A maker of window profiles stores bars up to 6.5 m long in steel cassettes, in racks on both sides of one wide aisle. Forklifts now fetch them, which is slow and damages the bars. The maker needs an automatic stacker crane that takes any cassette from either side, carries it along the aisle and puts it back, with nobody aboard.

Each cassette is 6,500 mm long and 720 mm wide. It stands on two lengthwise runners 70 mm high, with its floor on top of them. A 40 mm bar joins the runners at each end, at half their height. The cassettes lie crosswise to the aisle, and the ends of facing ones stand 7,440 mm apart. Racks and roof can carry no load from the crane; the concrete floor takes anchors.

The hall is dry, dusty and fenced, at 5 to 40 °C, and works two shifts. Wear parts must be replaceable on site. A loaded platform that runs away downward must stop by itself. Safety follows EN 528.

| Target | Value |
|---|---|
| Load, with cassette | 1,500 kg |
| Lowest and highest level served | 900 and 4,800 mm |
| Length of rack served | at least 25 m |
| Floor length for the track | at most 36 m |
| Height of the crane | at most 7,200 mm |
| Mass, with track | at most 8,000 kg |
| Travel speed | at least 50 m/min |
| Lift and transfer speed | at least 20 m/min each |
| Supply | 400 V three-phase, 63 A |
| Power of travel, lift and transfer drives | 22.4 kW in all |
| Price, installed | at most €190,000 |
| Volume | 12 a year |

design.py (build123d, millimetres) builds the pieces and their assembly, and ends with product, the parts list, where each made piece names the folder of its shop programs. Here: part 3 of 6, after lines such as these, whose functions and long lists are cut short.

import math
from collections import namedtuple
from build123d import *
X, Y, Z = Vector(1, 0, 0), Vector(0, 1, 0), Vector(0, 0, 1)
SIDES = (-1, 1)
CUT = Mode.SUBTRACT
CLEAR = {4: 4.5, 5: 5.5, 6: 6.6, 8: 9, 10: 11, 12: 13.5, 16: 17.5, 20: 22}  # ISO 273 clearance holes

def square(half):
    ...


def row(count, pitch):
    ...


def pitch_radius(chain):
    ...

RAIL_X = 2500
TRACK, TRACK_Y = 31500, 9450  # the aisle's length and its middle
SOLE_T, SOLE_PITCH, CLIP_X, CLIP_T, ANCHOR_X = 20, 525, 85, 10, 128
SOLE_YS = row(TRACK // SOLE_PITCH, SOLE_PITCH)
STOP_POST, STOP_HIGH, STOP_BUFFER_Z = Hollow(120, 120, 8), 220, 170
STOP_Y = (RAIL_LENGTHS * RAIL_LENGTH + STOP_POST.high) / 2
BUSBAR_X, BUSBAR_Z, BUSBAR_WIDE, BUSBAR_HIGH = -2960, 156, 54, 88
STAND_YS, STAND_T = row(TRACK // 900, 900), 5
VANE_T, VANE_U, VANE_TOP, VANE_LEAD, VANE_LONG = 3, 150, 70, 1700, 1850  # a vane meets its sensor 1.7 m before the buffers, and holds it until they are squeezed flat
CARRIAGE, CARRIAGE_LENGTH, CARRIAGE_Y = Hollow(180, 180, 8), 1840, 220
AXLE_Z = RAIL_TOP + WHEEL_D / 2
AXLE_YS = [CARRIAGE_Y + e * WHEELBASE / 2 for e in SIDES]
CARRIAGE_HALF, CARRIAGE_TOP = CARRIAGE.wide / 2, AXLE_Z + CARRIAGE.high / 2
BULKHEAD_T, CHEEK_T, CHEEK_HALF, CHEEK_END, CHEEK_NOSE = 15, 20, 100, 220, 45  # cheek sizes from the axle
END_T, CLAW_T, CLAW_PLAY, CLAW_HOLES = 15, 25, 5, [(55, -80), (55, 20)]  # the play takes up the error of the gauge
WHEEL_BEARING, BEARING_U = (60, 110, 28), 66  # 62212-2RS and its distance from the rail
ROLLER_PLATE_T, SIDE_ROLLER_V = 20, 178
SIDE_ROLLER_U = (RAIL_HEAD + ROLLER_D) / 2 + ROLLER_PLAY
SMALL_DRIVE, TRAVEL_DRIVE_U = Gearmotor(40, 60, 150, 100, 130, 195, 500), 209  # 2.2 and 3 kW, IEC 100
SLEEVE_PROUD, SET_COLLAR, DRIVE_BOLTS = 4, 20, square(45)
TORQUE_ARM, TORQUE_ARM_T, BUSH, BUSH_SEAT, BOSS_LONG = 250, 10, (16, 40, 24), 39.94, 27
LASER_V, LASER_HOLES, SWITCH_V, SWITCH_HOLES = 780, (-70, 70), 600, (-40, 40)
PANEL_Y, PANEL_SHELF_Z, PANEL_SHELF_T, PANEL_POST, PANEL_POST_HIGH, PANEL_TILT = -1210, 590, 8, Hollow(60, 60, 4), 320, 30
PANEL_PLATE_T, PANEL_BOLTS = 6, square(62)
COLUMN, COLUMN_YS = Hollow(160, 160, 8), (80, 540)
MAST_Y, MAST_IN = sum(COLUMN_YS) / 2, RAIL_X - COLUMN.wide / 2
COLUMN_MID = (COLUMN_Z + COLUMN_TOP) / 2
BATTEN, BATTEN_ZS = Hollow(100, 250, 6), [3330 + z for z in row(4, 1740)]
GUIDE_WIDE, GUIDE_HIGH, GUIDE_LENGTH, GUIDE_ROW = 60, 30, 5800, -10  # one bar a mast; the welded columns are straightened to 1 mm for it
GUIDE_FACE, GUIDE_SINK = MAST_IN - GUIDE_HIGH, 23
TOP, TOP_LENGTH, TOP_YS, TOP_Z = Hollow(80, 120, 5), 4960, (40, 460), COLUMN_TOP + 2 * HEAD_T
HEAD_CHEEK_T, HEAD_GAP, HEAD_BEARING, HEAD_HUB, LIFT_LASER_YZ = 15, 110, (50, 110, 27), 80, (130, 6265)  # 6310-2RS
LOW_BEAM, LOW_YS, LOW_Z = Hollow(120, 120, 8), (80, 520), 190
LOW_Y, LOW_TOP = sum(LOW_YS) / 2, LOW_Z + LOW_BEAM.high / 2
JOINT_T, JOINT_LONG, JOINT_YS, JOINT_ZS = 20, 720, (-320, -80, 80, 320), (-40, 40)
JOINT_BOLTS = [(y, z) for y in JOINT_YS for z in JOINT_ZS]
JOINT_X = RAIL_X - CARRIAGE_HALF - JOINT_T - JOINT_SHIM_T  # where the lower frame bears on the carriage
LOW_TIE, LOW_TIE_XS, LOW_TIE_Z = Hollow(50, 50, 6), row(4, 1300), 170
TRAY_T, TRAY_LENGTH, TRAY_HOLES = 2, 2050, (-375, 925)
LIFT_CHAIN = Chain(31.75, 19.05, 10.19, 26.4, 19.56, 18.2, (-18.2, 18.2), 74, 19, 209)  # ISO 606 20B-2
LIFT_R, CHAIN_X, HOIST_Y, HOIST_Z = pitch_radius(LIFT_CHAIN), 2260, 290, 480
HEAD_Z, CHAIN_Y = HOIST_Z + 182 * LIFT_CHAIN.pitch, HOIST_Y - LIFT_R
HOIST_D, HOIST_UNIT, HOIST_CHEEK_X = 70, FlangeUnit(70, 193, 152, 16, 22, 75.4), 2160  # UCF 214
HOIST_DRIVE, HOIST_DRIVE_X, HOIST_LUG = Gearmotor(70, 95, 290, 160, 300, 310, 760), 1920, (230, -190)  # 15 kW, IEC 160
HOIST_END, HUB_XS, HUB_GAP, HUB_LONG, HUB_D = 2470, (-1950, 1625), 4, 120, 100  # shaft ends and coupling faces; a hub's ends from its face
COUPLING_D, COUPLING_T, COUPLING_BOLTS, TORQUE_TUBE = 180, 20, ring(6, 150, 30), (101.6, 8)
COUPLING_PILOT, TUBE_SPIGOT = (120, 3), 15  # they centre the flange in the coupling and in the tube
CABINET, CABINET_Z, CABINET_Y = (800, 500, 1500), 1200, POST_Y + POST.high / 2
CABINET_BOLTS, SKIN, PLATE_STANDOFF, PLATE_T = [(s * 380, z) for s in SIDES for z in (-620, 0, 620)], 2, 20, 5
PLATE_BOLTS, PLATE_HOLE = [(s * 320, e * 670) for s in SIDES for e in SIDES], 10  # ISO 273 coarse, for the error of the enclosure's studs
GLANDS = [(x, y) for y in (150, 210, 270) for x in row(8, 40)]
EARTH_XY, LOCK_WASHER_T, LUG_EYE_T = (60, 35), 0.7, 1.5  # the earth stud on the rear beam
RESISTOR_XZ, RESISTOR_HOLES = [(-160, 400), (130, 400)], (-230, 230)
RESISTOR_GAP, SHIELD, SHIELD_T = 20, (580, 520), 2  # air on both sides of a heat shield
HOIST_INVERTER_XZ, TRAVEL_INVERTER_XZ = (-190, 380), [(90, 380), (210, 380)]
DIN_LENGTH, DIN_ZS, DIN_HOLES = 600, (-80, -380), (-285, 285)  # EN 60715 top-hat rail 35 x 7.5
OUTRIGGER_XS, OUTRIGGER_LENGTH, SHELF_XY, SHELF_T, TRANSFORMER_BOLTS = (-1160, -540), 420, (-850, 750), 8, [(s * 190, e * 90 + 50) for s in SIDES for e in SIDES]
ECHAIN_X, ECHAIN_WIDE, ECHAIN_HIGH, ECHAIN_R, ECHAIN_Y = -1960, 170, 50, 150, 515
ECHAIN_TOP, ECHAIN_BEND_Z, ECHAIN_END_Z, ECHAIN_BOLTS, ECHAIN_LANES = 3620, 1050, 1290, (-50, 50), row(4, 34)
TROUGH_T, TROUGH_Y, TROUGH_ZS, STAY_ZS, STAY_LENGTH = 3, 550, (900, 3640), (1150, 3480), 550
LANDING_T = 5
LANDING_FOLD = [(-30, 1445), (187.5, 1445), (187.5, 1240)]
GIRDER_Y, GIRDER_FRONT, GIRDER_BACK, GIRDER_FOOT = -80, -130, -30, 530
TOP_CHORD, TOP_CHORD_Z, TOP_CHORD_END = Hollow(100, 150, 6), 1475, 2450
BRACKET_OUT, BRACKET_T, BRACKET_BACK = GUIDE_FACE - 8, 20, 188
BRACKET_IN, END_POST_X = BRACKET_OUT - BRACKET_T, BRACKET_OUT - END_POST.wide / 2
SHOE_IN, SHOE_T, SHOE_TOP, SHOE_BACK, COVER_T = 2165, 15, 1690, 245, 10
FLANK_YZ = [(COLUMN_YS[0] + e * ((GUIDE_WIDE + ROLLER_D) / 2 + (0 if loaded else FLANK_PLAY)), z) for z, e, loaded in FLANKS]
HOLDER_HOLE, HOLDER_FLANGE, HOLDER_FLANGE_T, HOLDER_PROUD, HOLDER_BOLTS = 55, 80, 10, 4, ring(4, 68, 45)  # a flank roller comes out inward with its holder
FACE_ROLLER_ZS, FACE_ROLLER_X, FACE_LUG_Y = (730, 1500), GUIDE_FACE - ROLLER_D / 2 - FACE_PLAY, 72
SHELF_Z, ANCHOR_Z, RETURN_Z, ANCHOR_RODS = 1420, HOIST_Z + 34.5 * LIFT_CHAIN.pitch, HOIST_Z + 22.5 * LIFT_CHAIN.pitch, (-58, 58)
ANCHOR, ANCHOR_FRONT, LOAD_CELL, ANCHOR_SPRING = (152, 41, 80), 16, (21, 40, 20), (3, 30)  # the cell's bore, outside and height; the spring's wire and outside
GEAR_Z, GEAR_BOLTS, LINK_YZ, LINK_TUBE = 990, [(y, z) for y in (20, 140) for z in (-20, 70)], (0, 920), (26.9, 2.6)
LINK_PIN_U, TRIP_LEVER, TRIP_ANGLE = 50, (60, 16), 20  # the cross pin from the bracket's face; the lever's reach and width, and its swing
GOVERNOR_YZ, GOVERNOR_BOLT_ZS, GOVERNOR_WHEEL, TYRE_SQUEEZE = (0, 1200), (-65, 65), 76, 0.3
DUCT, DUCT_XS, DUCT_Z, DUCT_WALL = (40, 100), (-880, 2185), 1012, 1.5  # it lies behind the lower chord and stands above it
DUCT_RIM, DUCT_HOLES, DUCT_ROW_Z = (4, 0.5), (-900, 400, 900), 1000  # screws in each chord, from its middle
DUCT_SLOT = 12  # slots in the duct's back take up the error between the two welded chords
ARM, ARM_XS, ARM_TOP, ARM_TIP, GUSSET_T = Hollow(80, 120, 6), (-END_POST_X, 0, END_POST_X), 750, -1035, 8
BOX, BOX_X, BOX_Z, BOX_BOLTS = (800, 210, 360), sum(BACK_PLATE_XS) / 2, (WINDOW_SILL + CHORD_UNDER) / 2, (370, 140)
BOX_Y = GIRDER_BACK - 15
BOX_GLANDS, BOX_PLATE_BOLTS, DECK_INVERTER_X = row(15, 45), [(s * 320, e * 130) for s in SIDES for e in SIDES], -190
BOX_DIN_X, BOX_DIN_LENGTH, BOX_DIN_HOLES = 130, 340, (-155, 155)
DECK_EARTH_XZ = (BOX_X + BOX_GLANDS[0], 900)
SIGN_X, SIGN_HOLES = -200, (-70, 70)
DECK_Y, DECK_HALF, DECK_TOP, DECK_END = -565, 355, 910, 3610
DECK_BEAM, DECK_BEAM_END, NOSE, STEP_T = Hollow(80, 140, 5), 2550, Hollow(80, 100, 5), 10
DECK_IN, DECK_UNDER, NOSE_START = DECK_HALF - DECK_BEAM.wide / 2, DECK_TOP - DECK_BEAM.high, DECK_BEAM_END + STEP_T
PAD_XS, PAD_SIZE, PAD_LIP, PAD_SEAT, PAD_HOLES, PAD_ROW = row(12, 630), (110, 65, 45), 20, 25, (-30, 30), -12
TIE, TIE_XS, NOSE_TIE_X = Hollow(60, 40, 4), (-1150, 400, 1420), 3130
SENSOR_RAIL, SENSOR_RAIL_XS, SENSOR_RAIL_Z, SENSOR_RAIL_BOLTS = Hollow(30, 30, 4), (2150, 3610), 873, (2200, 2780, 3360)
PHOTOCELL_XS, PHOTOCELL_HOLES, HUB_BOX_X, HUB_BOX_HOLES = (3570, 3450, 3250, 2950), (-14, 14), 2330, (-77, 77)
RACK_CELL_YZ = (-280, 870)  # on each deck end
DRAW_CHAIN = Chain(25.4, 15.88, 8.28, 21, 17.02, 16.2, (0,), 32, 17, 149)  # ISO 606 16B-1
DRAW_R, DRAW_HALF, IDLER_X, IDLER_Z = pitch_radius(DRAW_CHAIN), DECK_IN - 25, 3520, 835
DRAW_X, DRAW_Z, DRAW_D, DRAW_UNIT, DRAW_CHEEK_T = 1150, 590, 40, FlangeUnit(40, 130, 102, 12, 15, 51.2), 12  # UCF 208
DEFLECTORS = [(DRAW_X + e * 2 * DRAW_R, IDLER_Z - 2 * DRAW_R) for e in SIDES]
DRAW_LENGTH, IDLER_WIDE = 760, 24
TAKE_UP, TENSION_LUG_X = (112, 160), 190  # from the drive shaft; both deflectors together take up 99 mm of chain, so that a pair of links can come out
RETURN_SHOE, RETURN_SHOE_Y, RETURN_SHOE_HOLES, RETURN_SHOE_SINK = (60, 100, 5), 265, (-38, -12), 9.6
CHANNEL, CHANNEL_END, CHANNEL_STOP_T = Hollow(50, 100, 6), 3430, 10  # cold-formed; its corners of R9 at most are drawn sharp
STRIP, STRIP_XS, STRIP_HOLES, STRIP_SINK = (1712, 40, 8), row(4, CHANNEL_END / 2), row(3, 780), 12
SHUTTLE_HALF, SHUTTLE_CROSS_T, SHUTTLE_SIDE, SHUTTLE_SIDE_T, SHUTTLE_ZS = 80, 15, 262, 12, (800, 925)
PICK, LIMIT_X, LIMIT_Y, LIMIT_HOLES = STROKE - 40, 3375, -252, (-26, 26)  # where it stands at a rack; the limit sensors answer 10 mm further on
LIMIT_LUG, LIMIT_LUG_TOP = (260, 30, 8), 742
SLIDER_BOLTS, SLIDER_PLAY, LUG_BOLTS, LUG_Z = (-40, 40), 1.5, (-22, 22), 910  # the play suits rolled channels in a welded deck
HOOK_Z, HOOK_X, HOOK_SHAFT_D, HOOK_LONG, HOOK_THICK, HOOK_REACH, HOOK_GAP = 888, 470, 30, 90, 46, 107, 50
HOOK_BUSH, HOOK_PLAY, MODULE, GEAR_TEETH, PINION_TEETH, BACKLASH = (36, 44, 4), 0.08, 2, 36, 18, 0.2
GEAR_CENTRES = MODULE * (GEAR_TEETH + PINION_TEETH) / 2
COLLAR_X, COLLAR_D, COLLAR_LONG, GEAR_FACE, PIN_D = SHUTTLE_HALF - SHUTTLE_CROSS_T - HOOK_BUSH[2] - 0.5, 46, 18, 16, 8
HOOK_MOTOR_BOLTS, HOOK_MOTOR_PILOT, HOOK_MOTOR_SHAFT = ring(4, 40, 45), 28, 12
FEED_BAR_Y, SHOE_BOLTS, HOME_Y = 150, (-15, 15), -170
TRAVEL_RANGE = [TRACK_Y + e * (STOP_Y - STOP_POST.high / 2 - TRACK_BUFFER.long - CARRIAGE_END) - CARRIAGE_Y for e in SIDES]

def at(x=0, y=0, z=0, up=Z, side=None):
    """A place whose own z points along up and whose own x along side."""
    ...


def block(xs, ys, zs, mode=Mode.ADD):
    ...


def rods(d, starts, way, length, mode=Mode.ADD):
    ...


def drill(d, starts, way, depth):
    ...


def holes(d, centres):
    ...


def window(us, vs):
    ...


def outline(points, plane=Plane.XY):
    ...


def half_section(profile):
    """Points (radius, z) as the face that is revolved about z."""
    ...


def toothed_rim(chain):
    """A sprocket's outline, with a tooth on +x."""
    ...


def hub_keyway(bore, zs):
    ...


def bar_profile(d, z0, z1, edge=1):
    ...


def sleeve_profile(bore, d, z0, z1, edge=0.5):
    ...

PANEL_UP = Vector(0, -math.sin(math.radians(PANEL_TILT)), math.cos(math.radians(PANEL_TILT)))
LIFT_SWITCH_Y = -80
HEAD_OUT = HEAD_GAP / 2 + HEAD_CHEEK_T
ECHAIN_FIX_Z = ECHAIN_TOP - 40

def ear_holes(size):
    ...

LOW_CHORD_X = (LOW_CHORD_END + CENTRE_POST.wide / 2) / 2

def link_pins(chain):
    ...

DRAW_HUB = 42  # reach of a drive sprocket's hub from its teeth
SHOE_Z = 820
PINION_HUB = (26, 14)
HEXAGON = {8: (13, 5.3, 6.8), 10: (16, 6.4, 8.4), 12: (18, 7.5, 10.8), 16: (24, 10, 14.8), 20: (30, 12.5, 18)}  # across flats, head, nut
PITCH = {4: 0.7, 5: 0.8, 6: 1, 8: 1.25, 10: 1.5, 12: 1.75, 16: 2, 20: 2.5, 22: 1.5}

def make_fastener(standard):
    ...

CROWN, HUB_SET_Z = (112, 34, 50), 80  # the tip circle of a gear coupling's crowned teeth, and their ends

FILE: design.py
def make_coupling_sleeve():
    """It tilts and slides on the hub's teeth; drawn back, it lets the cross shaft's pilot pass."""
    r, body, pilot, teeth, seal, long = COUPLING_D / 2, 62, COUPLING_PILOT[0] / 2, CROWN[0] / 2 + 0.05, HUB_D / 2 + 0.05, 66
    with BuildPart() as sleeve:
        revolve(half_section([(pilot + 0.5, 0), (r - 1, 0), (r, 1), (r, COUPLING_T - 1), (r - 1, COUPLING_T), (body, COUPLING_T), (body, long - 3), (body - 3, long), (seal, long), (seal, long - 8),
                              (teeth, long - 8), (teeth, HUB_GAP), (pilot, HUB_GAP), (pilot, 0.5)]), Axis.Z)
        drill(CLEAR[12], [(x, y, 0) for x, y in COUPLING_BOLTS], Z, COUPLING_T)
    return sleeve.part


def make_rubber_bush():
    with BuildPart() as bush:
        revolve(half_section(sleeve_profile(BUSH[0] + 0.2, BUSH[1], 0, BUSH[2], 1)), Axis.Z)
    return bush.part


def make_flange_unit(unit):
    with BuildPart() as housing:
        with BuildSketch():
            RectangleRounded(unit.square, unit.square, 15)
            holes(CLEAR[unit.bolt_d], square(unit.bolts / 2))
        extrude(amount=unit.foot)
        rods(0.72 * unit.square, [(0, 0, 0)], Z, unit.high - 15)
        drill(unit.bore + 20.1, [(0, 0, 0)], Z, unit.high)
        drill(unit.bore + 36.1, [(0, 0, 9.95)], Z, 16.1)
    return housing.part


def make_flange_insert(unit):
    with BuildPart() as insert:
        rods(unit.bore + 20, [(0, 0, 2)], Z, unit.high - 2)
        rods(unit.bore + 36, [(0, 0, 10)], Z, 16)
        drill(unit.bore, [(0, 0, 0)], Z, unit.high)
        drill(8, [(0, 0, unit.high - 7)], -X, unit.bore)
    return insert.part


def chain_runs(wheels, r, shift=0):
    """The straight runs round wheels (x, y, hand), anticlockwise, on a line that lies shift outside the pitch line."""
    runs = []
    for (xa, ya, ha), (xb, yb, hb) in zip(wheels, wheels[1:] + wheels[:1]):
        a, b = Vector(xa, ya), Vector(xb, yb)
        angle = math.atan2(yb - ya, xb - xa) + math.asin((ha - hb) * r / (b - a).length)
        out = Vector(math.sin(angle), -math.cos(angle))
        runs.append((a + out * (ha * r + shift), b + out * (hb * r + shift)))
    return runs


def chain_line(wheels, r, shift):
    runs = chain_runs(wheels, r, shift)
    with BuildSketch() as inside:
        with BuildLine():
            for (a, b), (c, _) in zip(runs, runs[1:] + runs[:1]):
                Line(a, b)
                TangentArc(b, c, tangent=b - a)
        make_face()
    return inside.sketch


def roller_chain(chain, wheels, entries, ends):
    """Straight-sided link plates and rollers."""
    r, slot = pitch_radius(chain), chain.inside / 2
    faces = [-chain.width / 2, *(middle + s * slot for middle in chain.rows for s in SIDES), chain.width / 2]
    steps = [(a, b, int((b - a).length / chain.pitch + 0.01)) for a, b in chain_runs(wheels, r)]
    pins = [a + (b - a) * (k / count) for a, b, count in steps for k in range(count)]
    free = [p for p in pins if all((p - Vector(x, y)).length > (chain.tip + chain.roller) / 2 + 3 for x, y, _ in wheels)]
    with BuildSketch() as plates:
        add(chain_line(wheels, r, chain.plate / 2))
        add(chain_line(wheels, r, -chain.plate / 2), mode=CUT)
    with BuildPart() as part:
        for z0, z1 in zip(faces[::2], faces[1::2]):
            extrude(Pos(0, 0, z0) * plates.sketch, z1 - z0, Z)
        rods(5, [(x, y, middle + chain.tooth / 2 + 0.03) for x, y in entries for middle in chain.rows], Z, 2)
        rods(chain.roller, [(p.X, p.Y, faces[1] - 1) for p in free], Z, faces[-2] - faces[1] + 2)
        drill(chain.pin + 0.05, [(x, y, faces[0]) for x, y in ends], Z, chain.width)
    return part.part


LIFT_PIN_ZS = [*(ANCHOR_Z + dz for dz in link_pins(LIFT_CHAIN)), RETURN_Z - LIFT_CHAIN.pitch / 2]  # two pins match the chain's strength; the return strand has only its pretension


def make_lift_chain():
    wheels = [(0, 0, 1), (0, HEAD_Z - HOIST_Z, 1)]
    return roller_chain(LIFT_CHAIN, wheels, [(-LIFT_R, y) for _, y, _ in wheels], [(-LIFT_R, z - HOIST_Z) for z in LIFT_PIN_ZS])


def make_extractor_chain():
    (x0, z), (x1, _) = [(x, z - IDLER_Z) for x, z in DEFLECTORS]
    wheels = [(IDLER_X, 0, 1), (-IDLER_X, 0, 1), (x0, z, -1), (DRAW_X, DRAW_Z - IDLER_Z, 1), (x1, z, -1)]
    return roller_chain(DRAW_CHAIN, wheels, [(x, y + (-DRAW_R if x == DRAW_X else DRAW_R)) for x, y, _ in wheels], [(x, DRAW_R) for x in link_pins(DRAW_CHAIN)])


def make_chain_pin(chain, long):
    with BuildPart() as pin:
        revolve(half_section(bar_profile(chain.pin, -long / 2, long / 2, 0.5)), Axis.Z)
    return pin.part


def make_ring(bore, d, high):
    """A spacer, a ring load cell, or a coil spring at its fitted length."""
    with BuildPart() as part:
        revolve(half_section(sleeve_profile(bore, d, 0, high)), Axis.Z)
    return part.part


LUG_YS = (SHUTTLE_SIDE - DRAW_HALF, 20)


def make_chain_lug():
    """The attachment link of an extractor chain; +y is the side away from the shuttle."""
    y0, z = LUG_YS[0], LUG_Z - IDLER_Z - DRAW_R
    with BuildPart() as lug:
        block((-38, 38), LUG_YS, (-8, 19))
        block((-38, 38), (-DRAW_CHAIN.width / 2 - 0.03, DRAW_CHAIN.width / 2 + 0.03), (-8, DRAW_CHAIN.plate / 2 + 0.03), CUT)
        drill(8, [(x, y0, z) for x in LUG_BOLTS], Y, 10)
        drill(DRAW_CHAIN.pin, [(x, y0, 0) for x in link_pins(DRAW_CHAIN)], Y, LUG_YS[1] - y0)
    return lug.part


def make_idler_sprocket():
    with BuildPart() as idler:
        extrude(toothed_rim(DRAW_CHAIN), DRAW_CHAIN.tooth / 2, both=True)
        rods(56, [(0, 0, -10)], Z, 20)
        drill(30.06, [(0, 0, -10)], Z, 20)
        drill(40.06, [(0, 0, -5.03)], Z, 10.06)
    return idler.part


def make_idler_race():
    with BuildPart() as race:
        rods(30, [(0, 0, -IDLER_WIDE / 2)], Z, IDLER_WIDE)
        rods(40, [(0, 0, -5)], Z, 10)
        drill(20.1, [(0, 0, -IDLER_WIDE / 2)], Z, IDLER_WIDE)
    return race.part


DRAW_SET_Z, DRAW_HUB_D = 30, 72


def make_extractor_sprocket():
    with BuildPart() as sprocket:
        extrude(toothed_rim(DRAW_CHAIN), DRAW_CHAIN.tooth / 2, both=True)
        rods(DRAW_HUB_D, [(0, 0, 0)], Z, DRAW_HUB)
        drill(DRAW_D, [(0, 0, -DRAW_CHAIN.tooth)], Z, 2 * DRAW_HUB)
        hub_keyway(DRAW_D, (-DRAW_CHAIN.tooth, DRAW_HUB))
        drill(8, [(0, 0, DRAW_SET_Z)], -X, DRAW_HUB_D)
    return sprocket.part


GEAR_DEEP, LEVER_ZS = 30, (10, 20)


def make_safety_gear():
    """Two wedge jaws beside the guide bar, with a seat for the trip shaft on either hand. Its origin is on the bracket's face; +z is outward."""
    (reach, wide), u, v = TRIP_LEVER, COLUMN_YS[0] - LINK_YZ[0], LINK_YZ[1] - GEAR_Z
    down = [Vector(x, -wide / 2).rotate(Axis.Z, -TRIP_ANGLE) for x in (reach, 0)]
    swing = [(0, wide / 2), (reach, wide / 2), *((p.X, p.Y) for p in down)]
    with BuildPart() as gear:
        block((-105, 105), (-100, 100), (0, GEAR_DEEP))
        block((-GUIDE_WIDE / 2 - 2, GUIDE_WIDE / 2 + 2), (-100, 100), (4, GEAR_DEEP), CUT)
        drill(12, [(x, y, 0) for x, y in SAFETY_HOLES], Z, 24)
        drill(TRIP_SHAFT_D + 0.1, [(s * u, v, 0) for s in SIDES], Z, GEAR_DEEP)
        for s in SIDES:
            extrude(outline([(s * (u + x), v + y) for x, y in swing], Plane.XY.offset(LEVER_ZS[0] - 0.1)), LEVER_ZS[1] - LEVER_ZS[0] + 0.2, Z, mode=CUT)
    return gear.part


TRIP_SHAFT_D = LINK_TUBE[0] - 2 * LINK_TUBE[1] - 0.3


def make_trip_shaft():
    """Its lever, along +x, sets the wedges when it is pushed down; its stub is pinned in the safety link."""
    reach, wide = TRIP_LEVER
    with BuildPart() as shaft:
        revolve(half_section(bar_profile(TRIP_SHAFT_D, -LINK_PIN_U - 20, GEAR_DEEP)), Axis.Z)
        block((0, reach), (-wide / 2, wide / 2), LEVER_ZS)
        drill(PIN_D, [(-TRIP_SHAFT_D / 2, 0, -LINK_PIN_U)], X, TRIP_SHAFT_D)
    return shaft.part


SAFETY_HOLES = [(y - COLUMN_YS[0], z) for y, z in GEAR_BOLTS]
GOVERNOR_AXLE = (COLUMN_YS[0] - (GUIDE_WIDE + GOVERNOR_WHEEL) / 2 + TYRE_SQUEEZE - GOVERNOR_YZ[0], 0)
GOVERNOR_ROD_U, TYRE_ZS = LINK_YZ[0] - TRIP_LEVER[0] + 8 - GOVERNOR_YZ[0], (12, 28)


def make_governor(hand=1):
    """The case holds the flyweights, and the sprung arm that presses the wheel on the guide bar. Tripped, it drives its rod down on the trip shaft's lever. The left mast's (-1) is the mirror image, drawn in one with its wheel, whose tyre is pressed flat."""
    lever, axle = LINK_YZ[1] + TRIP_LEVER[1] / 2 - GOVERNOR_YZ[1], hand * GOVERNOR_AXLE[0]
    flat = GOVERNOR_AXLE[0] + GOVERNOR_WHEEL / 2 - TYRE_SQUEEZE - 0.05
    with BuildPart() as governor:
        block((hand * -75, hand * 40), (-85, 85), (0, 6))
        block((hand * -75, hand * -30), (-85, 85), (0, GEAR_DEEP + 2))
        block((hand * -30, axle + hand * 14), (-14, 14), (0, TYRE_ZS[0] - 0.1))
        rods(16, [(axle, 0, 0)], Z, TYRE_ZS[1] + 0.1)
        rods(26, [(axle, 0, TYRE_ZS[1] + 0.1)], Z, 3)
        rods(28, [(0, z, 0) for z in GOVERNOR_BOLT_ZS], Z, GEAR_DEEP)
        rods(10, [(hand * GOVERNOR_ROD_U, lever + 1, sum(LEVER_ZS) / 2)], Y, -lever)
        if hand < 0:
            rods(GOVERNOR_WHEEL, [(axle, 0, TYRE_ZS[0])], Z, TYRE_ZS[1] - TYRE_ZS[0])
            block((hand * flat, hand * (flat + 1)), (-20, 20), TYRE_ZS, CUT)
        drill(12, [(0, z, 0) for z in GOVERNOR_BOLT_ZS], Z, 24)
    return governor.part


def make_governor_wheel():
    with BuildPart() as wheel:
        revolve(half_section(sleeve_profile(16.06, GOVERNOR_WHEEL, *TYRE_ZS, 1)), Axis.Z)
    return wheel.part


DUCT_SCREW_XS = [x for s in SIDES for dx in DUCT_HOLES if DUCT_XS[0] < (x := s * LOW_CHORD_X + dx) < DUCT_XS[1]]


def make_cable_duct():
    """Its back is on y = 0."""
    deep, high = DUCT
    with BuildPart() as duct:
        block(DUCT_XS, (0, deep), (-high / 2, high / 2))
        block(DUCT_XS, (deep - DUCT_RIM[0], deep), (-high / 2 - DUCT_RIM[1], high / 2 + DUCT_RIM[1]))
        block(DUCT_XS, (DUCT_WALL, deep), (DUCT_WALL - high / 2, high / 2 - DUCT_WALL), CUT)
        with BuildSketch(Plane.XZ):
            with Locations(*[(x, DUCT_ROW_Z - DUCT_Z) for x in DUCT_SCREW_XS]):
                SlotOverall(DUCT_SLOT, CLEAR[5])
        extrude(amount=DUCT_WALL, dir=Y, mode=CUT)
    return duct.part


def make_duct_lid():
    """Its beads snap over the duct's rims."""
    (deep, high), (rim, proud) = DUCT, DUCT_RIM
    inside, lip = high / 2 + proud, deep - 12
    side = [(deep, inside), (deep - rim, inside), (deep - rim - proud, inside - proud), (lip + 3, inside - proud), (lip, inside), (lip, inside + DUCT_WALL), (deep + DUCT_WALL, inside + DUCT_WALL)]
    with BuildPart() as lid:
        extrude(outline(side + [(y, -z) for y, z in side[::-1]], Plane.YZ.offset(DUCT_XS[0])), DUCT_XS[1] - DUCT_XS[0], X)
    return lid.part


EAR_T = 4


def eared_box(size, screws, d, corner=4):
    """A housing on z = 0 with a screw ear at each end along x."""
    long, wide, high = size
    with BuildPart() as box:
        with BuildSketch():
            RectangleRounded(screws[1] - screws[0] + 3 * d, min(wide, 8 * d), d / 2)
            holes(CLEAR[d], [(x, 0) for x in screws])
        extrude(amount=EAR_T)
        with BuildSketch():
            RectangleRounded(long, wide, corner)
        extrude(amount=high)
    return box.part


LASER, LENS_Z = (110, 56, 88), 60


def make_distance_laser():
    with BuildPart() as laser:
        add(eared_box(LASER, LASER_HOLES, 6))
        rods(42, [(LASER[0] / 2 - 1, 0, LENS_Z)], X, 6)
    return laser.part


SWITCH, TRAVEL_SWITCH = (58, 36, 59), (58, 36, 78)


def make_limit_switch():
    return eared_box(SWITCH, SWITCH_HOLES, 6)


def make_travel_switch():
    """Its head hangs 6 mm over its limit vane."""
    with BuildPart() as switch:
        add(eared_box(TRAVEL_SWITCH, SWITCH_HOLES, 6))
        rods(30, [(0, 0, VANE_U - CARRIAGE_HALF)], -Y, AXLE_Z - VANE_TOP - 6)
    return switch.part


PHOTOCELL, SENSOR_HUB, HUB_PORTS, SHUTTLE_SWITCH = (17, 44, 32), (140, 30, 26), row(6, 22), (40, 16, SHUTTLE_ZS[0] - 5 - LIMIT_LUG_TOP)


def make_home_sensor():
    """Its face lies 5 mm under the shuttle's cross plates."""
    return eared_box((*PHOTOCELL[:2], SHUTTLE_ZS[0] - 1 - ARM_TOP), PHOTOCELL_HOLES, 4, 2)


def make_shuttle_switch():
    """Its face lies 5 mm under the shuttle's side plate, which covers it from there into the buffer."""
    return eared_box(SHUTTLE_SWITCH, LIMIT_HOLES, 4, 2)


def make_photocell(swivel):
    """Its head looks up: in, over the pads' lips, at the cassette's side, or out at the end bar of one in the rack."""
    with BuildPart() as cell:
        add(eared_box(PHOTOCELL, PHOTOCELL_HOLES, 4, 2))
        rods(12, [(0, PHOTOCELL[1] / 2 - 5, 20)], Y.rotate(Axis.X, swivel), 14)
    return cell.part


def make_sensor_hub():
    with BuildPart() as hub:
        add(eared_box(SENSOR_HUB, HUB_BOX_HOLES, 4))
        rods(14, [(x, 0, SENSOR_HUB[2]) for x in HUB_PORTS], Z, 8)
    return hub.part


def make_inverter(size):
    wide, deep, high = size
    with BuildPart() as inverter:
        add(eared_box((high, wide, deep), ear_holes(size), 5))
        block((high / 6, high / 2.5), (-wide / 3, wide / 3), (deep, deep + 6))
        for y in row(5, wide / 6):
            block((-high / 2, high / 2), (y - 3, y + 3), (12, 50), CUT)
    return inverter.part


RESISTOR = (430, 230, 100)


def make_braking_resistor():
    with BuildPart() as resistor:
        add(eared_box(RESISTOR, RESISTOR_HOLES, 6, 8))
        with BuildSketch(Plane.XY.offset(RESISTOR[2])):
            with GridLocations(24, 100, 16, 2):
                Rectangle(10, 84)
        extrude(amount=-8, mode=CUT)
    return resistor.part


TRANSFORMER = (330, 250, 370)


def make_transformer():
    long, wide, high = TRANSFORMER
    with BuildPart() as unit:
        with BuildSketch():
            RectangleRounded(long + 90, wide, 10)
            holes(CLEAR[8], [(x, y - 50) for x, y in TRANSFORMER_BOLTS])
        extrude(amount=EAR_T)
        with BuildSketch():
            RectangleRounded(long, wide, 20)
        extrude(amount=high)
        chamfer(unit.edges().group_by(Axis.Z)[-1], 12)
        for s in SIDES:
            for z in row(8, 30):
                block((-120, 120), (s * wide / 2, s * (wide / 2 - 6)), (high / 2 + z - 5, high / 2 + z + 5), CUT)
    return unit.part


DOOR_T, GLAND_LONG = 20, 20
KNUCKLE, HINGE_PIN_D, HINGE_PLAY = (16, 30), 6, 0.2  # lift-off hinges: the pin is tight in the case's knuckle
ISOLATOR_YZ, STOP_BUTTON_YZ, RADIO_XY = (330, 330), (330, 130), (-345, 250)


def door_hinges(size):
    return [(size[0] / 2 + 9, size[1] - DOOR_T, e * 0.35 * size[2]) for e in SIDES]


def door_locks(size):
    return [(20 - size[0] / 2, size[1] - DOOR_T, e * 0.2 * size[2]) for e in SIDES]


def knuckles(size, side, bore):
    """The lower halves of the hinges on the case (-1), or the upper ones on the door (1)."""
    d, long = KNUCKLE
    for x, y, z in door_hinges(size):
        rods(d, [(x, y, z)], Z * side, long)
        block((x - 10, x), (y, y + side * d / 2), (z, z + side * long))
    drill(bore, door_hinges(size), Z * side, long)


def enclosure(size, glands, standoffs):
    """A sheet steel case with its back on y = 0, cable glands in its floor and studs for the mounting plate."""
    wide, deep, high = size
    with BuildPart() as case:
        block((-wide / 2, wide / 2), (0, deep - DOOR_T), (-high / 2, high / 2))
        block((SKIN - wide / 2, wide / 2 - SKIN), (SKIN, deep - DOOR_T), (SKIN - high / 2, high / 2 - SKIN), CUT)
        rods(32, [(x, y, -high / 2) for x, y in glands], -Z, GLAND_LONG)
        drill(22, [(x, y, SKIN - high / 2) for x, y in glands], -Z, GLAND_LONG + SKIN)
        rods(20, [(x, SKIN, z) for x, z in standoffs], Y, PLATE_STANDOFF - SKIN)
        drill(8, [(x, PLATE_STANDOFF, z) for x, z in standoffs], -Y, 16)
        knuckles(size, -1, HINGE_PIN_D)
        for x, y, z in door_locks(size):
            block((x - 19, x + 12), (y - 10, y), (z - 12, z + 12))
        drill(6, door_locks(size), -Y, 10)
    return case.part


def make_main_cabinet():
    wide, _, high = CABINET
    nuts = [(x, 0, z + dz) for x, z in RESISTOR_XZ for dz in RESISTOR_HOLES]
    switches = [(-wide / 2, y, z) for y, z in (ISOLATOR_YZ, STOP_BUTTON_YZ)]
    with BuildPart() as case:
        add(enclosure(CABINET, GLANDS, PLATE_BOLTS))
        drill(CLEAR[8], [(x, 0, z) for x, z in CABINET_BOLTS], Y, SKIN)
        rods(12, nuts, Y, 12)
        drill(6, nuts, Y, 12)
        rods(34, switches, X, 8)
        drill(22, switches, X, 8)
        rods(34, [(*RADIO_XY, high / 2)], -Z, 8)
        drill(22, [(*RADIO_XY, high / 2)], -Z, 8)
    return case.part


BOX_GLAND_Y = 140

def make_platform_cabinet():
    with BuildPart() as case:
        add(enclosure(BOX, [(x, BOX_GLAND_Y) for x in BOX_GLANDS], BOX_PLATE_BOLTS))
        drill(CLEAR[6], [(s * BOX_BOLTS[0], 0, e * BOX_BOLTS[1]) for s in SIDES for e in SIDES], Y, SKIN)
    return case.part


def make_cabinet_door(size, vents):
    """With its hinges, its handle and its filter vents (x, z)."""
    wide, deep, high = size
    with BuildPart() as door:
        block((-wide / 2, wide / 2), (deep - DOOR_T, deep), (-high / 2, high / 2))
        block((SKIN - wide / 2, wide / 2 - SKIN), (deep - DOOR_T, deep - SKIN), (SKIN - high / 2, high / 2 - SKIN), CUT)
        knuckles(size, 1, HINGE_PIN_D + HINGE_PLAY)
        rods(20, door_locks(size), Y, DOOR_T)
        drill(CLEAR[6], door_locks(size), Y, DOOR_T)
        block((30 - wide / 2, 60 - wide / 2), (deep, deep + 12), (-high / 12, high / 12))
        for x, z in vents:
            block((x - 100, x + 100), (deep, deep + 6), (z - 100, z + 100))
            for dz in row(8, 22):
                block((x - 76, x + 76), (deep - SKIN, deep + 6), (z + dz - 4, z + dz + 4), CUT)
        if vents:
            drill(5, [(vents[0][0] + dx, deep - SKIN, vents[0][1]) for dx in FAN_HOLES], Y, SKIN + 6)
    return door.part


DOOR_VENTS, FAN_HOLES = [(0, -520), (0, 540)], (-93, 93)


def make_filter_fan():
    with BuildPart() as fan:
        add(eared_box((168, 168, 55), FAN_HOLES, 5, 12))
        drill(156, [(0, 0, 0)], Z, 55)
        block((-80, 80), (-5, 5), (45, 55))
        rods(60, [(0, 0, 10)], Z, 45)
        with Locations(*[Rot(0, 0, 72 * k) * Pos(51, 0, 26) * Rot(35, 0, 0) for k in range(5)]):
            Box(48, 36, 2)
    return fan.part


def make_panel_switch(head, high):
    """A 22 mm panel device: its head on z = 0 and its contacts behind the wall."""
    with BuildPart() as switch:
        rods(22, [(0, 0, 0)], -Z, 12)
        rods(20, [(0, 0, -12)], -Z, 40)
        rods(head, [(0, 0, 0)], Z, 6)
        rods(0.4 * head, [(0, 0, 6)], Z, high - 6)
        rods(0.7 * head, [(0, 0, high - 14)], Z, 14)
        fillet(switch.edges().group_by(Axis.Z)[-1], 5)
    return switch.part


ISOLATOR_BLOCK = (72, 72, 80)


def make_isolator_block():
    """The 63 A contacts, which latch onto the handle's shank from inside."""
    wide, high, deep = ISOLATOR_BLOCK
    with BuildPart() as contacts:
        block((-wide / 2, wide / 2), (-high / 2, high / 2), (-8 - deep, -8))
        drill(22.1, [(0, 0, -8)], -Z, 4)
        drill(20.1, [(0, 0, -8)], -Z, 44)
    return contacts.part


def make_radio():
    with BuildPart() as radio:
        rods(22, [(0, 0, 0)], -Z, 12)
        with BuildSketch():
            RectangleRounded(100, 200, 20)
        extrude(amount=170)
        fillet(radio.edges().group_by(Axis.Z)[-1], 12)
    return radio.part


DIN_HIGH, RAIL_CLAMP = 7.5, (9, 50, 35)
PLC, NETWORK, POWER_SUPPLY, BRAKE_CONTACTOR = (220, 147, 115), (50, 125, 110), (70, 125, 115), (45, 68, 90)  # wide, high, deep
BREAKER, MAIN_CONTACTOR, TERMINALS, REMOTE_IO, HOOK_DRIVER = (54, 90, 75), (55, 114, 115), (200, 60, 50), (200, 117, 75), (45, 100, 105)


def make_din_rail(length, screws):
    side = [(13.5, 0), (13.5, DIN_HIGH - 1), (17.5, DIN_HIGH - 1), (17.5, DIN_HIGH), (12.5, DIN_HIGH), (12.5, 1)]
    with BuildPart() as rail:
        extrude(outline(side + [(-y, z) for y, z in side[::-1]], Plane.YZ), length / 2, both=True)
        drill(CLEAR[5], [(x, 0, 0) for x in screws], Z, 1)
    return rail.part


def make_din_device(size):
    """A unit that clips onto the top-hat rail."""
    wide, high, deep = size
    with BuildPart() as unit:
        block((-wide / 2, wide / 2), (-high / 2, high / 2), (3, 0.7 * deep))
        block((-wide / 2, wide / 2), (-high / 4, high / 4), (3, deep))
        block((-wide / 2, wide / 2), (-16.9, 16.9), (3, DIN_HIGH), CUT)
        block((-wide / 2, wide / 2), (-17.5, 17.5), (DIN_HIGH - 1, DIN_HIGH), CUT)
    return unit.part


HAND_PANEL = (290, 250, 105)


def make_hand_panel():
    wide, long, high = HAND_PANEL
    with BuildPart() as panel:
        with BuildSketch():
            RectangleRounded(wide, long, 30)
        extrude(amount=high)
        fillet(panel.edges().group_by(Axis.Z)[-1], 12)
        block((-110, 60), (-60, 70), (high - 3, high), CUT)
        rods(16, [(x, -92, high) for x in row(6, 36)], Z, 4)
        rods(20, [(102, 70, high)], Z, 16)
        rods(40, [(102, 70, high + 16)], Z, 12)
        drill(6, [(x, y, 0) for x, y in PANEL_BOLTS], Z, 16)
    return panel.part


ECHAIN_LINK, ECHAIN_BAND = 70, 10


def make_energy_chain():
    """Side bands and cross bars, hanging from the head of the trough."""
    w, h, r = ECHAIN_WIDE / 2, ECHAIN_HIGH / 2, ECHAIN_R
    top, stub = ECHAIN_TOP - ECHAIN_BEND_Z, ECHAIN_END_Z - ECHAIN_BEND_Z
    with BuildPart() as chain:
        with BuildSketch(Plane.YZ.offset(w - ECHAIN_BAND), Plane.YZ.offset(-w)):
            Circle(r + h)
            Circle(r - h, mode=CUT)
            window((-2 * r, 2 * r), (0, 2 * r))
            with Locations((r, top / 2)):
                Rectangle(ECHAIN_HIGH, top)
            with Locations((-r, stub / 2)):
                Rectangle(ECHAIN_HIGH, stub)
        extrude(amount=ECHAIN_BAND)
        bars = [Pos(0, r + e * (h - 2), z) for z in range(30, top, ECHAIN_LINK) for e in SIDES]
        bars += [Rot(-30 * k, 0, 0) * Pos(0, r + e * (h - 3), 0) for k in range(1, 6) for e in SIDES]
        bars += [Pos(0, h - 2 - r, z) for z in range(30, stub, ECHAIN_LINK)]
        with Locations(*bars):
            Box(ECHAIN_WIDE - ECHAIN_BAND, 3, 36)
        back = TROUGH_Y - TROUGH_T - ECHAIN_Y + r
        block((-w, w), (back - 16, back), (top - 70, top))
        drill(8, [(x, back, ECHAIN_FIX_Z - ECHAIN_BEND_Z) for x in ECHAIN_BOLTS], -Y, 16)
    return chain.part


def make_energy_chain_end():
    """The moving end, with its strain relief."""
    y0 = LANDING_FOLD[1][0] + LANDING_T / 2 - (ECHAIN_Y - 2 * ECHAIN_R)
    with BuildPart() as end:
        block((-72, 72), (y0, 16), (-45, 45))
        drill(22, [(x, 0, -45) for x in ECHAIN_LANES], Z, 90)
        drill(8, [(x, y0, 0) for x in ECHAIN_BOLTS], Y, 12)
    return end.part


CROSS_XS = sorted([*ARM_XS, *TIE_XS, -NOSE_TIE_X, NOSE_TIE_X])
FEED_BAR_WIDE, FEED_BAR_HIGH, FEED_GROOVE, FEED_CLEAR = 104, 14, 5, 5  # the shoe runs clear of the bar; only its sprung brushes reach into the grooves
FEED_STRIP, FEED_BRUSH, FEED_POLES = (2 * CHANNEL_END + 80, 8, 1), (14, 4, 20), [s * 29 + y for s in SIDES for y in row(4, 11)]
FEED_Z = ARM_TOP + FEED_BAR_HIGH - FEED_GROOVE  # where brush and strip meet


def make_feed_bar():
    """A small conductor bar for the hook motor, its brake and its end switches; a rib parts each pole from the next."""
    xs, floor = (-CHANNEL_END - 50, CHANNEL_END + 50), FEED_BAR_HIGH - FEED_GROOVE
    with BuildPart() as bar:
        block(xs, (-FEED_BAR_WIDE / 2, FEED_BAR_WIDE / 2), (0, FEED_BAR_HIGH))
        block(xs, (-6, 6), (5, FEED_BAR_HIGH), CUT)
        drill(CLEAR[4], [(x, 0, 0) for x in CROSS_XS], Z, 5)
        for y in FEED_POLES:
            block((-FEED_STRIP[0] / 2, FEED_STRIP[0] / 2), (y - FEED_STRIP[1] / 2, y + FEED_STRIP[1] / 2), (floor - FEED_STRIP[2], FEED_BAR_HIGH), CUT)
    return bar.part


def make_feed_shoe():
    with BuildPart() as shoe:
        block((0, 20), (-FEED_BAR_WIDE / 2, FEED_BAR_WIDE / 2), (ARM_TOP + FEED_BAR_HIGH + FEED_CLEAR - SHOE_Z, 16))
        drill(CLEAR[5], [(0, y, 0) for y in SHOE_BOLTS], X, 20)
        with Locations([(10, y, FEED_Z + FEED_BRUSH[2] / 2 - SHOE_Z) for y in FEED_POLES]):
            Box(*FEED_BRUSH, mode=CUT)
    return shoe.part


HOOK_MOTOR, HOOK_MOTOR_REACH = (52, 135), 52


def make_hook_motor():
    d, long = HOOK_MOTOR
    with BuildPart() as motor:
        rods(d, [(0, 0, 0)], -Z, 55)
        rods(d - 6, [(0, 0, -55)], -Z, long - 55)
        rods(HOOK_MOTOR_PILOT, [(0, 0, 0)], Z, 3)
        drill(HOOK_MOTOR_SHAFT + 0.06, [(0, 0, 3)], -Z, 33)
        drill(24.1, [(0, 0, -9.95)], -Z, 10.1)
        drill(5, [(x, y, 0) for x, y in HOOK_MOTOR_BOLTS], -Z, 12)
    return motor.part


def make_hook_motor_shaft():
    with BuildPart() as shaft:
        rods(HOOK_MOTOR_SHAFT, [(0, 0, -28)], Z, 28 + HOOK_MOTOR_REACH)
        rods(24, [(0, 0, -20)], Z, 10)
        block((-6, 6), (5, 6), (20, HOOK_MOTOR_REACH), CUT)
    return shaft.part


# ---- Where the copies go

Copy = namedtuple("Copy", "name low high up")
COPIES, PIECES = {}, {}
ORANGE, DRIVE_BLUE, LIGHT_GREY = "#e8600c paint", "#2f3747 paint", "#d4d6d3 paint"
BUSBAR_UNIT = "enclosed conductor rail 400 V 63 A, 4 copper strips, with its mains inlet, end cap, sliding hangers and fixed point"
COLLECTOR_UNIT = "current collector 400 V 63 A, 3 sprung phase brushes and 2 for earth, with its towing arm"
FEED_BAR_UNIT, FEED_SHOE_UNIT = "miniature conductor bar, 8 copper strips, 24 V 10 A", "collector, 8 sprung brushes with 4 mm of lift and drop, 24 V 10 A"


def copies(name, shape, places):
    box = shape.bounding_box()
    corners = [Pos(x, y, z) for x in (box.min.X, box.max.X) for y in (box.min.Y, box.max.Y) for z in (box.min.Z, box.max.Z)]
    COPIES[name] = []
    for k, place in enumerate(places):
        spans = list(zip(*(tuple((place * corner).position) for corner in corners)))
        COPIES[name].append(Copy(f"{name}-{k + 1}", Vector(*map(min, spans)), Vector(*map(max, spans)), tuple(round(v, 4) for v in place.z_axis.direction)))
    return [place * shape for place in places]


def made(name, shape, places, material="structural steel S355", finish=ORANGE):
    PIECES[name] = {"folder": name.lower().replace(" ", "_"), "material": material, "finish": finish}
    return copies(name, shape, places)


def bought(name, shape, places, sold_as, grams, finish="steel", material="steel", threads=()):
    PIECES[name] = {"bought": sold_as, "grams": grams, "finish": finish, "material": material, "threads": list(threads)}
    return copies(name, shape, places)


def standard(name, norm, places):
    PIECES[name] = {"bought": norm}
    return copies(name, make_fastener(norm), places)


def tapped(d, starts, way, depth, male=False, pitch=None):
    return [{"male": male, "d": d, "pitch": pitch or PITCH[d], "from": list(p), "to": list(Vector(*p) + way * depth)} for p in starts]


def turned(x, y, z, hand):
    """Upright, and turned half round for the other hand."""
    return at(x, y, z, Z, X * hand)


def on(places, points, up=Z):
    """Places at these points of each of the given places."""
    return [place * at(*point, up) for place in places for point in points]


def side_by_side(rail, *groups):
    """Places on a top-hat rail for groups (count, width) of devices that butt between two end clamps, which come last."""
    x = -sum(count * wide for count, wide in groups) / 2
    clamps, places = on([rail], along([s * (RAIL_CLAMP[0] / 2 - x) for s in SIDES], 0)), []
    for count, wide in groups:
        places.append(on([rail], along([x + (k + 0.5) * wide for k in range(count)], 0)))
        x += count * wide
    return *places, clamps


def lift(points, z):
    return [(a, b, z) for a, b in points]


def along(xs, z):
    return [(x, 0, z) for x in xs]


# ---- Choosing copies, and steps of assembly

ANY = (-math.inf, math.inf)


def toward(s):
    return sorted((0, s * math.inf))


def about(middle, reach=150):
    return middle - reach, middle + reach


def find(*kinds, x=ANY, y=ANY, z=ANY):
    """The copies of these pieces whose middles lie within the spans."""
    return [c for kind in kinds for c in COPIES[kind] if all(a <= v <= b for v, (a, b) in zip((c.low + c.high) / 2, (x, y, z)))]


def pick(kind, *numbers):
    return [COPIES[kind][n - 1] for n in numbers]


def listed(first, last):
    """The pieces from one to another in the list of the assembly."""
    kinds = list(COPIES)
    return kinds[kinds.index(first):kinds.index(last) + 1]


def names(chosen):
    return [c.name for c in chosen]


def joined(how, kind, *others):
    """A join wherever a copy of this piece meets a copy of one of the others."""
    meet = lambda a, b: all(p <= q + 0.1 for p, q in zip((*a.low, *b.low), (*b.high, *a.high)))
    return [[a.name, b.name, how] for a in COPIES[kind] for b in find(*others) if meet(a, b) and (kind not in others or a.name < b.name)]


def put(chosen, way, travel=300):
    return [{"put": names(chosen), "from": list(way), "travel": travel}] if chosen else []


def each(chosen, way, travel=300):
    return [step for c in chosen for step in put([c], way, travel)]


def inward(kinds, axis, middle=0, travel=300, **spans):
    """From both sides toward a middle."""
    key = "xyz"[list(axis).index(1)]
    return [step for s in SIDES for step in put([c for c in find(*kinds, **spans) if s * (getattr((c.low + c.high) / 2, key.upper()) - middle) > 0], axis * s, travel)]


def axial(chosen, sense=1, travel=None):
    """Each along its own axis, as screws, nuts and bearings go in."""
    steps = []
    for up in dict.fromkeys(c.up for c in chosen):
        alike, way = [c for c in chosen if c.up == up], Vector(*up) * sense
        steps += put(alike, way, travel or round(max(abs((c.high - c.low).dot(way)) for c in alike)) + 10)
    return steps


def led(chosen, *moves):
    return [{"put": names(chosen), "path": [list(move) for move in moves]}]


def aside(name, steps, way, travel, /, **more):
    return [{"group": name, "steps": steps}, {"put": [f"@{name}"], "from": list(way), "travel": travel, **more}]


def hinge(name, on, place, axis):
    return {"name": name, "type": "hinge", "on": on, "moves": name, "at": list(place.position), "axis": list(axis)}


def wire(d, *legs, finish="black rubber"):
    """A cable along the corners of each leg (body, corner, ...), bent round them at a radius of 4 d where there is room."""
    corners = [(leg[0], Vector(*p)) for leg in legs for p in leg[1:]]
    ways = [(b - a).normalized() for (_, a), (_, b) in zip(corners, corners[1:])]
    runs = [(b - a).length for (_, a), (_, b) in zip(corners, corners[1:])]
    through = [(*corners[0], ways[0])]
    for k, (body, p) in enumerate(corners[1:-1]):
        room = min(runs[k] * (0.9 if k == 0 else 0.48), runs[k + 1] * (0.9 if k + 2 == len(runs) else 0.48))
        back = min(4 * d * math.tan(math.radians(ways[k].get_angle(ways[k + 1])) / 2), room)
        through += [(body, p - ways[k] * back, ways[k]), (body, p + ways[k + 1] * back, ways[k + 1])] if back > 1 else [(body, p, ways[k])]
    through.append((*corners[-1], ways[-1]))
    return {"d": d, "finish": finish, "through": [[body, [round(v, 1) for v in p], [round(v, 3) for v in way]] for body, p, way in through]}


if __name__ == "__main__":
    # Track
    soles = [at(s * RAIL_X, TRACK_Y + y) for s in SIDES for y in SOLE_YS]
    clips = [sole * turned(s * CLIP_X, 0, SOLE_T, s) for sole in soles for s in SIDES]
    stops = [turned(s * RAIL_X, TRACK_Y + e * STOP_Y, 0, e) for s in SIDES for e in SIDES]
    track_buffers = on(stops, [(0, -STOP_POST.high / 2, STOP_BUFFER_Z)], -Y)
    lift_buffers = [*(at(s * END_POST_X, LOW_YS[0], LOW_TOP) for s in SIDES), *(at(s * CHAIN_X, TOP_YS[0], TOP_Z, -Z) for s in SIDES)]
    busbar = at(BUSBAR_X, TRACK_Y, BUSBAR_Z)
    hangers = on([busbar], [(0, y, 0) for y in STAND_YS])
    vanes = [at(-e * RAIL_X + VANE_U, CARRIAGE_Y + end + e * (SWITCH_V - VANE_LEAD + VANE_LONG / 2)) for e, end in zip(SIDES, TRAVEL_RANGE)]  # the right rail's marks the near end, the left one's the far end
    # End carriages; a hub's z points to the middle of the aisle
    carriages = [at(s * RAIL_X, CARRIAGE_Y, AXLE_Z) for s in SIDES]
    carriage_tubes = [turned(s * RAIL_X, CARRIAGE_Y, AXLE_Z, -1) for s in SIDES]
    ends = [turned(s * RAIL_X, y, AXLE_Z, e) for s in SIDES for y, e in zip(AXLE_YS, SIDES)]
    hubs = [at(s * RAIL_X, y, AXLE_Z, X * -s, Z) for s in SIDES for y in AXLE_YS]
    idle_hubs, drive_hubs = hubs[0::2], hubs[1::2]
    housings = [hub * at(0, 0, e * BEARING_U, Z * e) for hub in hubs for e in SIDES]
    drive_housings = [housings[k] for k in (3, 7)]
    claw_v = CHEEK_END + END_T + CLAW_T / 2
    side_rollers = on(ends[:2], [(s * SIDE_ROLLER_U, SIDE_ROLLER_V, -CHEEK_HALF - ROLLER_PLATE_T) for s in SIDES], -Z)
    # The three small gearmotors with their torque arms, whose z points to the boss
    arm_u = (SMALL_DRIVE.wide + TORQUE_ARM_T) / 2
    travel_motors = [at(s * (RAIL_X - TRAVEL_DRIVE_U), AXLE_YS[1], AXLE_Z, X, Z) for s in SIDES]
    torque_arms = [*(at(s * (RAIL_X - TRAVEL_DRIVE_U + arm_u), AXLE_YS[1], AXLE_Z, X * s, -Y) for s in SIDES), at(DRAW_X, DECK_Y + arm_u, DRAW_Z, Y, X)]
    draw_shaft = at(DRAW_X, DECK_Y, DRAW_Z, Y, -Z)
    # Masts, top frame and hoist; a shaft's z points outward and its keys to the front
    masts = [at(s * RAIL_X, MAST_Y) for s in SIDES]
    guides = [at(s * GUIDE_FACE, COLUMN_YS[0], COLUMN_MID, Z * s, X * s) for s in SIDES]
    battens = [at(s * RAIL_X, MAST_Y, z, Z * s, X * s) for s in SIDES for z in BATTEN_ZS]
    heads = [at(s * CHAIN_X, HOIST_Y, HEAD_Z, X * s, -Y) for s in SIDES]
    shaft = lambda x, s: at(x, HOIST_Y, HOIST_Z, X * s, -Y)
    foot_sprockets = [shaft(s * CHAIN_X, -s) for s in SIDES]
    coupling_hubs = [shaft(x, s) for x, s in zip(HUB_XS, SIDES)]
    couplings = [shaft(x, -s) for x, s in zip(HUB_XS, SIDES)]
    hoist_units = [shaft(s * x, s * e) for s in SIDES for x, e in ((HOIST_CHEEK_X - JOINT_T / 2, -1), (JOINT_X, 1))]
    frame_bolts = [at(s * (JOINT_X - JOINT_T), LOW_Y + y, AXLE_Z + z, X * -s) for s in SIDES for y, z in JOINT_BOLTS]
    hoist_motor = at(HOIST_DRIVE_X, HOIST_Y, HOIST_Z, X, Y)
    hoist_collar = -HOIST_DRIVE.wide / 2 - SLEEVE_PROUD - SET_COLLAR / 2
    trays = [turned(s * TRAY_LENGTH / 2, LOW_Y, LOW_TIE_Z + LOW_TIE.high / 2, s) for s in SIDES]
    # Cabinets; a device's z points away from its mounting plate
    cabinet, box = at(0, CABINET_Y, CABINET_Z), at(BOX_X, BOX_Y, BOX_Z)
    cases, plate_y = [(cabinet, CABINET), (box, BOX)], PLATE_STANDOFF + PLATE_T
    upright = lambda case, x, z: case * at(x, plate_y, z, Y, Z)
    level = lambda case, x, z: case * at(x, plate_y, z, Y, X)
    hoist_inverter, deck_inverter = upright(cabinet, *HOIST_INVERTER_XZ), upright(box, DECK_INVERTER_X, 0)
    travel_inverters = [upright(cabinet, x, z) for x, z in TRAVEL_INVERTER_XZ]
    din_rails, box_rail = [level(cabinet, 0, z) for z in DIN_ZS], level(box, BOX_DIN_X, 0)
    plc_at, network_at, supply_at, brakes_at, upper_clamps = side_by_side(din_rails[0], (1, PLC[0]), (1, NETWORK[0]), (1, POWER_SUPPLY[0]), (3, BRAKE_CONTACTOR[0]))
    breakers_at, contactors_at, terminals_at, lower_clamps = side_by_side(din_rails[1], (4, BREAKER[0]), (2, MAIN_CONTACTOR[0]), (1, TERMINALS[0]))
    remote_at, driver_at, box_clamps = side_by_side(box_rail, (1, REMOTE_IO[0]), (1, HOOK_DRIVER[0]))
    isolator_at = cabinet * at(-CABINET[0] / 2, *ISOLATOR_YZ, -X)
    resistors = [cabinet * at(x, -2 * RESISTOR_GAP - SHIELD_T, z, -Y, Z) for x, z in RESISTOR_XZ]
    resistor_spacers = [p for z in (-2 * RESISTOR_GAP - SHIELD_T, -RESISTOR_GAP) for p in on(resistors, along(RESISTOR_HOLES, z))]
    fan = cabinet * at(DOOR_VENTS[0][0], CABINET[1] - SKIN, DOOR_VENTS[0][1], -Y)
    shelf = at(*SHELF_XY, LOW_TOP)
    earths = [at(EARTH_XY[0], LOW_YS[1] + EARTH_XY[1], LOW_TOP), at(DECK_EARTH_XZ[0], GIRDER_BACK, DECK_EARTH_XZ[1], Y, -X)]
    panel_plate = at(RAIL_X, PANEL_Y, PANEL_SHELF_Z + PANEL_SHELF_T + PANEL_POST_HIGH, PANEL_UP)
    lasers = [*(carriage * at(0, LASER_V, CARRIAGE.high / 2, Z, Y) for carriage in carriages), at(HEAD_OUT - CHAIN_X, *LIFT_LASER_YZ, X, -Z)]
    travel_switches = [at(s * RAIL_X + CARRIAGE_HALF, CARRIAGE_Y - s * SWITCH_V, AXLE_Z, X, Y) for s in SIDES]
    lift_switches = [at(BATTEN.wide / 2 - RAIL_X, MAST_Y + LIFT_SWITCH_Y, z, X, Z) for z in (BATTEN_ZS[0], BATTEN_ZS[-1])]
    # Platform
    face_rollers = [at(s * FACE_ROLLER_X, FACE_LUG_Y + ROLLER_PLATE_T / 2, z, Y) for s in SIDES for z in FACE_ROLLER_ZS]
    flank_rollers = [at(s * (BRACKET_OUT + HOLDER_PROUD), y, z, X * s) for s in SIDES for y, z in FLANK_YZ]
    guide_rollers = flank_rollers + face_rollers
    safety_gears = [at(s * BRACKET_OUT, COLUMN_YS[0], GEAR_Z, X * s, Y * s) for s in SIDES]
    trip_shafts = [at(s * BRACKET_OUT, *LINK_YZ, X * s, -Y) for s in SIDES]
    governors = [at(s * BRACKET_OUT, *GOVERNOR_YZ, X * s, Y * s) for s in SIDES]
    governor_wheel = governors[1] * Pos(*GOVERNOR_AXLE)
    anchors = [at(s * CHAIN_X, CHAIN_Y) for s in SIDES]
    on_rods = lambda z, up=Z: on(anchors, along(ANCHOR_RODS, z), up)
    shelf_top, cell_z, anchor_top, nut_high = SHELF_Z + BRACKET_T / 2, SHELF_Z - BRACKET_T / 2 - LOAD_CELL[2], ANCHOR_Z + ANCHOR[2] / 2, HEXAGON[20][2]
    duct = at(0, GIRDER_BACK, DUCT_Z)
    sign = at(SIGN_X, GIRDER_FRONT, TOP_CHORD_Z, -Y)
    pads = [turned(x, DECK_Y + e * DECK_HALF, DECK_TOP, e) for e in SIDES for x in PAD_XS]
    rail_front = DECK_Y - DECK_HALF - NOSE.wide / 2 - SENSOR_RAIL.wide
    photocells = [at(s * x, rail_front, SENSOR_RAIL_Z, -Y) for s in SIDES for x in PHOTOCELL_XS]
    sensor_hubs = [at(s * HUB_BOX_X, rail_front, SENSOR_RAIL_Z, -Y) for s in SIDES]
    rack_cells = [at(s * (DECK_END + COVER_T), DECK_Y + RACK_CELL_YZ[0], RACK_CELL_YZ[1], X * s, Y * s) for s in SIDES]
    shuttle_switches = [at(s * LIMIT_X, DECK_Y + LIMIT_Y, LIMIT_LUG_TOP) for s in SIDES]
    home_sensor = at(TIE_XS[1], DECK_Y + HOME_Y, ARM_TOP, Z, Y)
    # Extractor; an idler's z points outward
    strips = [at(x, DECK_Y + e * DRAW_HALF, IDLER_Z + CHANNEL.high / 2) for e in SIDES for x in STRIP_XS]
    return_shoes = [turned(x, DECK_Y + e * RETURN_SHOE_Y, ARM_TOP, e) for e in SIDES for x in CROSS_XS]
    chain_lugs = [turned(0, DECK_Y + e * DRAW_HALF, IDLER_Z + DRAW_R, e) for e in SIDES]
    end_idlers = [at(s * IDLER_X, DECK_Y + e * DRAW_HALF, IDLER_Z, Y * e, Z) for e in SIDES for s in SIDES]
    deflectors = [at(x, DECK_Y + e * DRAW_HALF, z, Y * e, Z) for e in SIDES for x, z in DEFLECTORS]
    idlers = end_idlers + deflectors
    draw_sprockets = [at(DRAW_X, DECK_Y + e * DRAW_HALF, DRAW_Z, Y * -e, -Z) for e in SIDES]
    draw_units = [at(DRAW_X, DECK_Y + e * (DECK_IN + DRAW_CHEEK_T), DRAW_Z, Y * e, -Z) for e in SIDES]
    tension_lugs = [at(DRAW_X + s * TENSION_LUG_X, DECK_Y + e * (DECK_IN + DRAW_CHEEK_T), DEFLECTORS[0][1], Z * e * s, X * s) for e in SIDES for s in SIDES]
    hook_axis = lambda x, s=1: at(x, DECK_Y, HOOK_Z, X * s, -Y)
    hook_motor = at(-SHUTTLE_HALF, DECK_Y + GEAR_CENTRES, HOOK_Z, X, Y)
    motor_shaft = hook_motor * Rot(0, 0, 180 / PINION_TEETH)
    pinion = motor_shaft * Pos(0, 0, SHUTTLE_HALF - COLLAR_X + COLLAR_LONG - PINION_HUB[1])

    TRAVEL_UNIT = "helical-bevel geared brake motor 2.2 kW 400 V 4.7 A, reducer 19:1, brake 28 N m, hollow shaft 40 H7, with encoder"
    HOIST_SET = "helical-bevel geared brake motor 15 kW 400 V 29 A, reducer 36:1, brake 250 N m, hollow shaft 70 H7, with encoder"
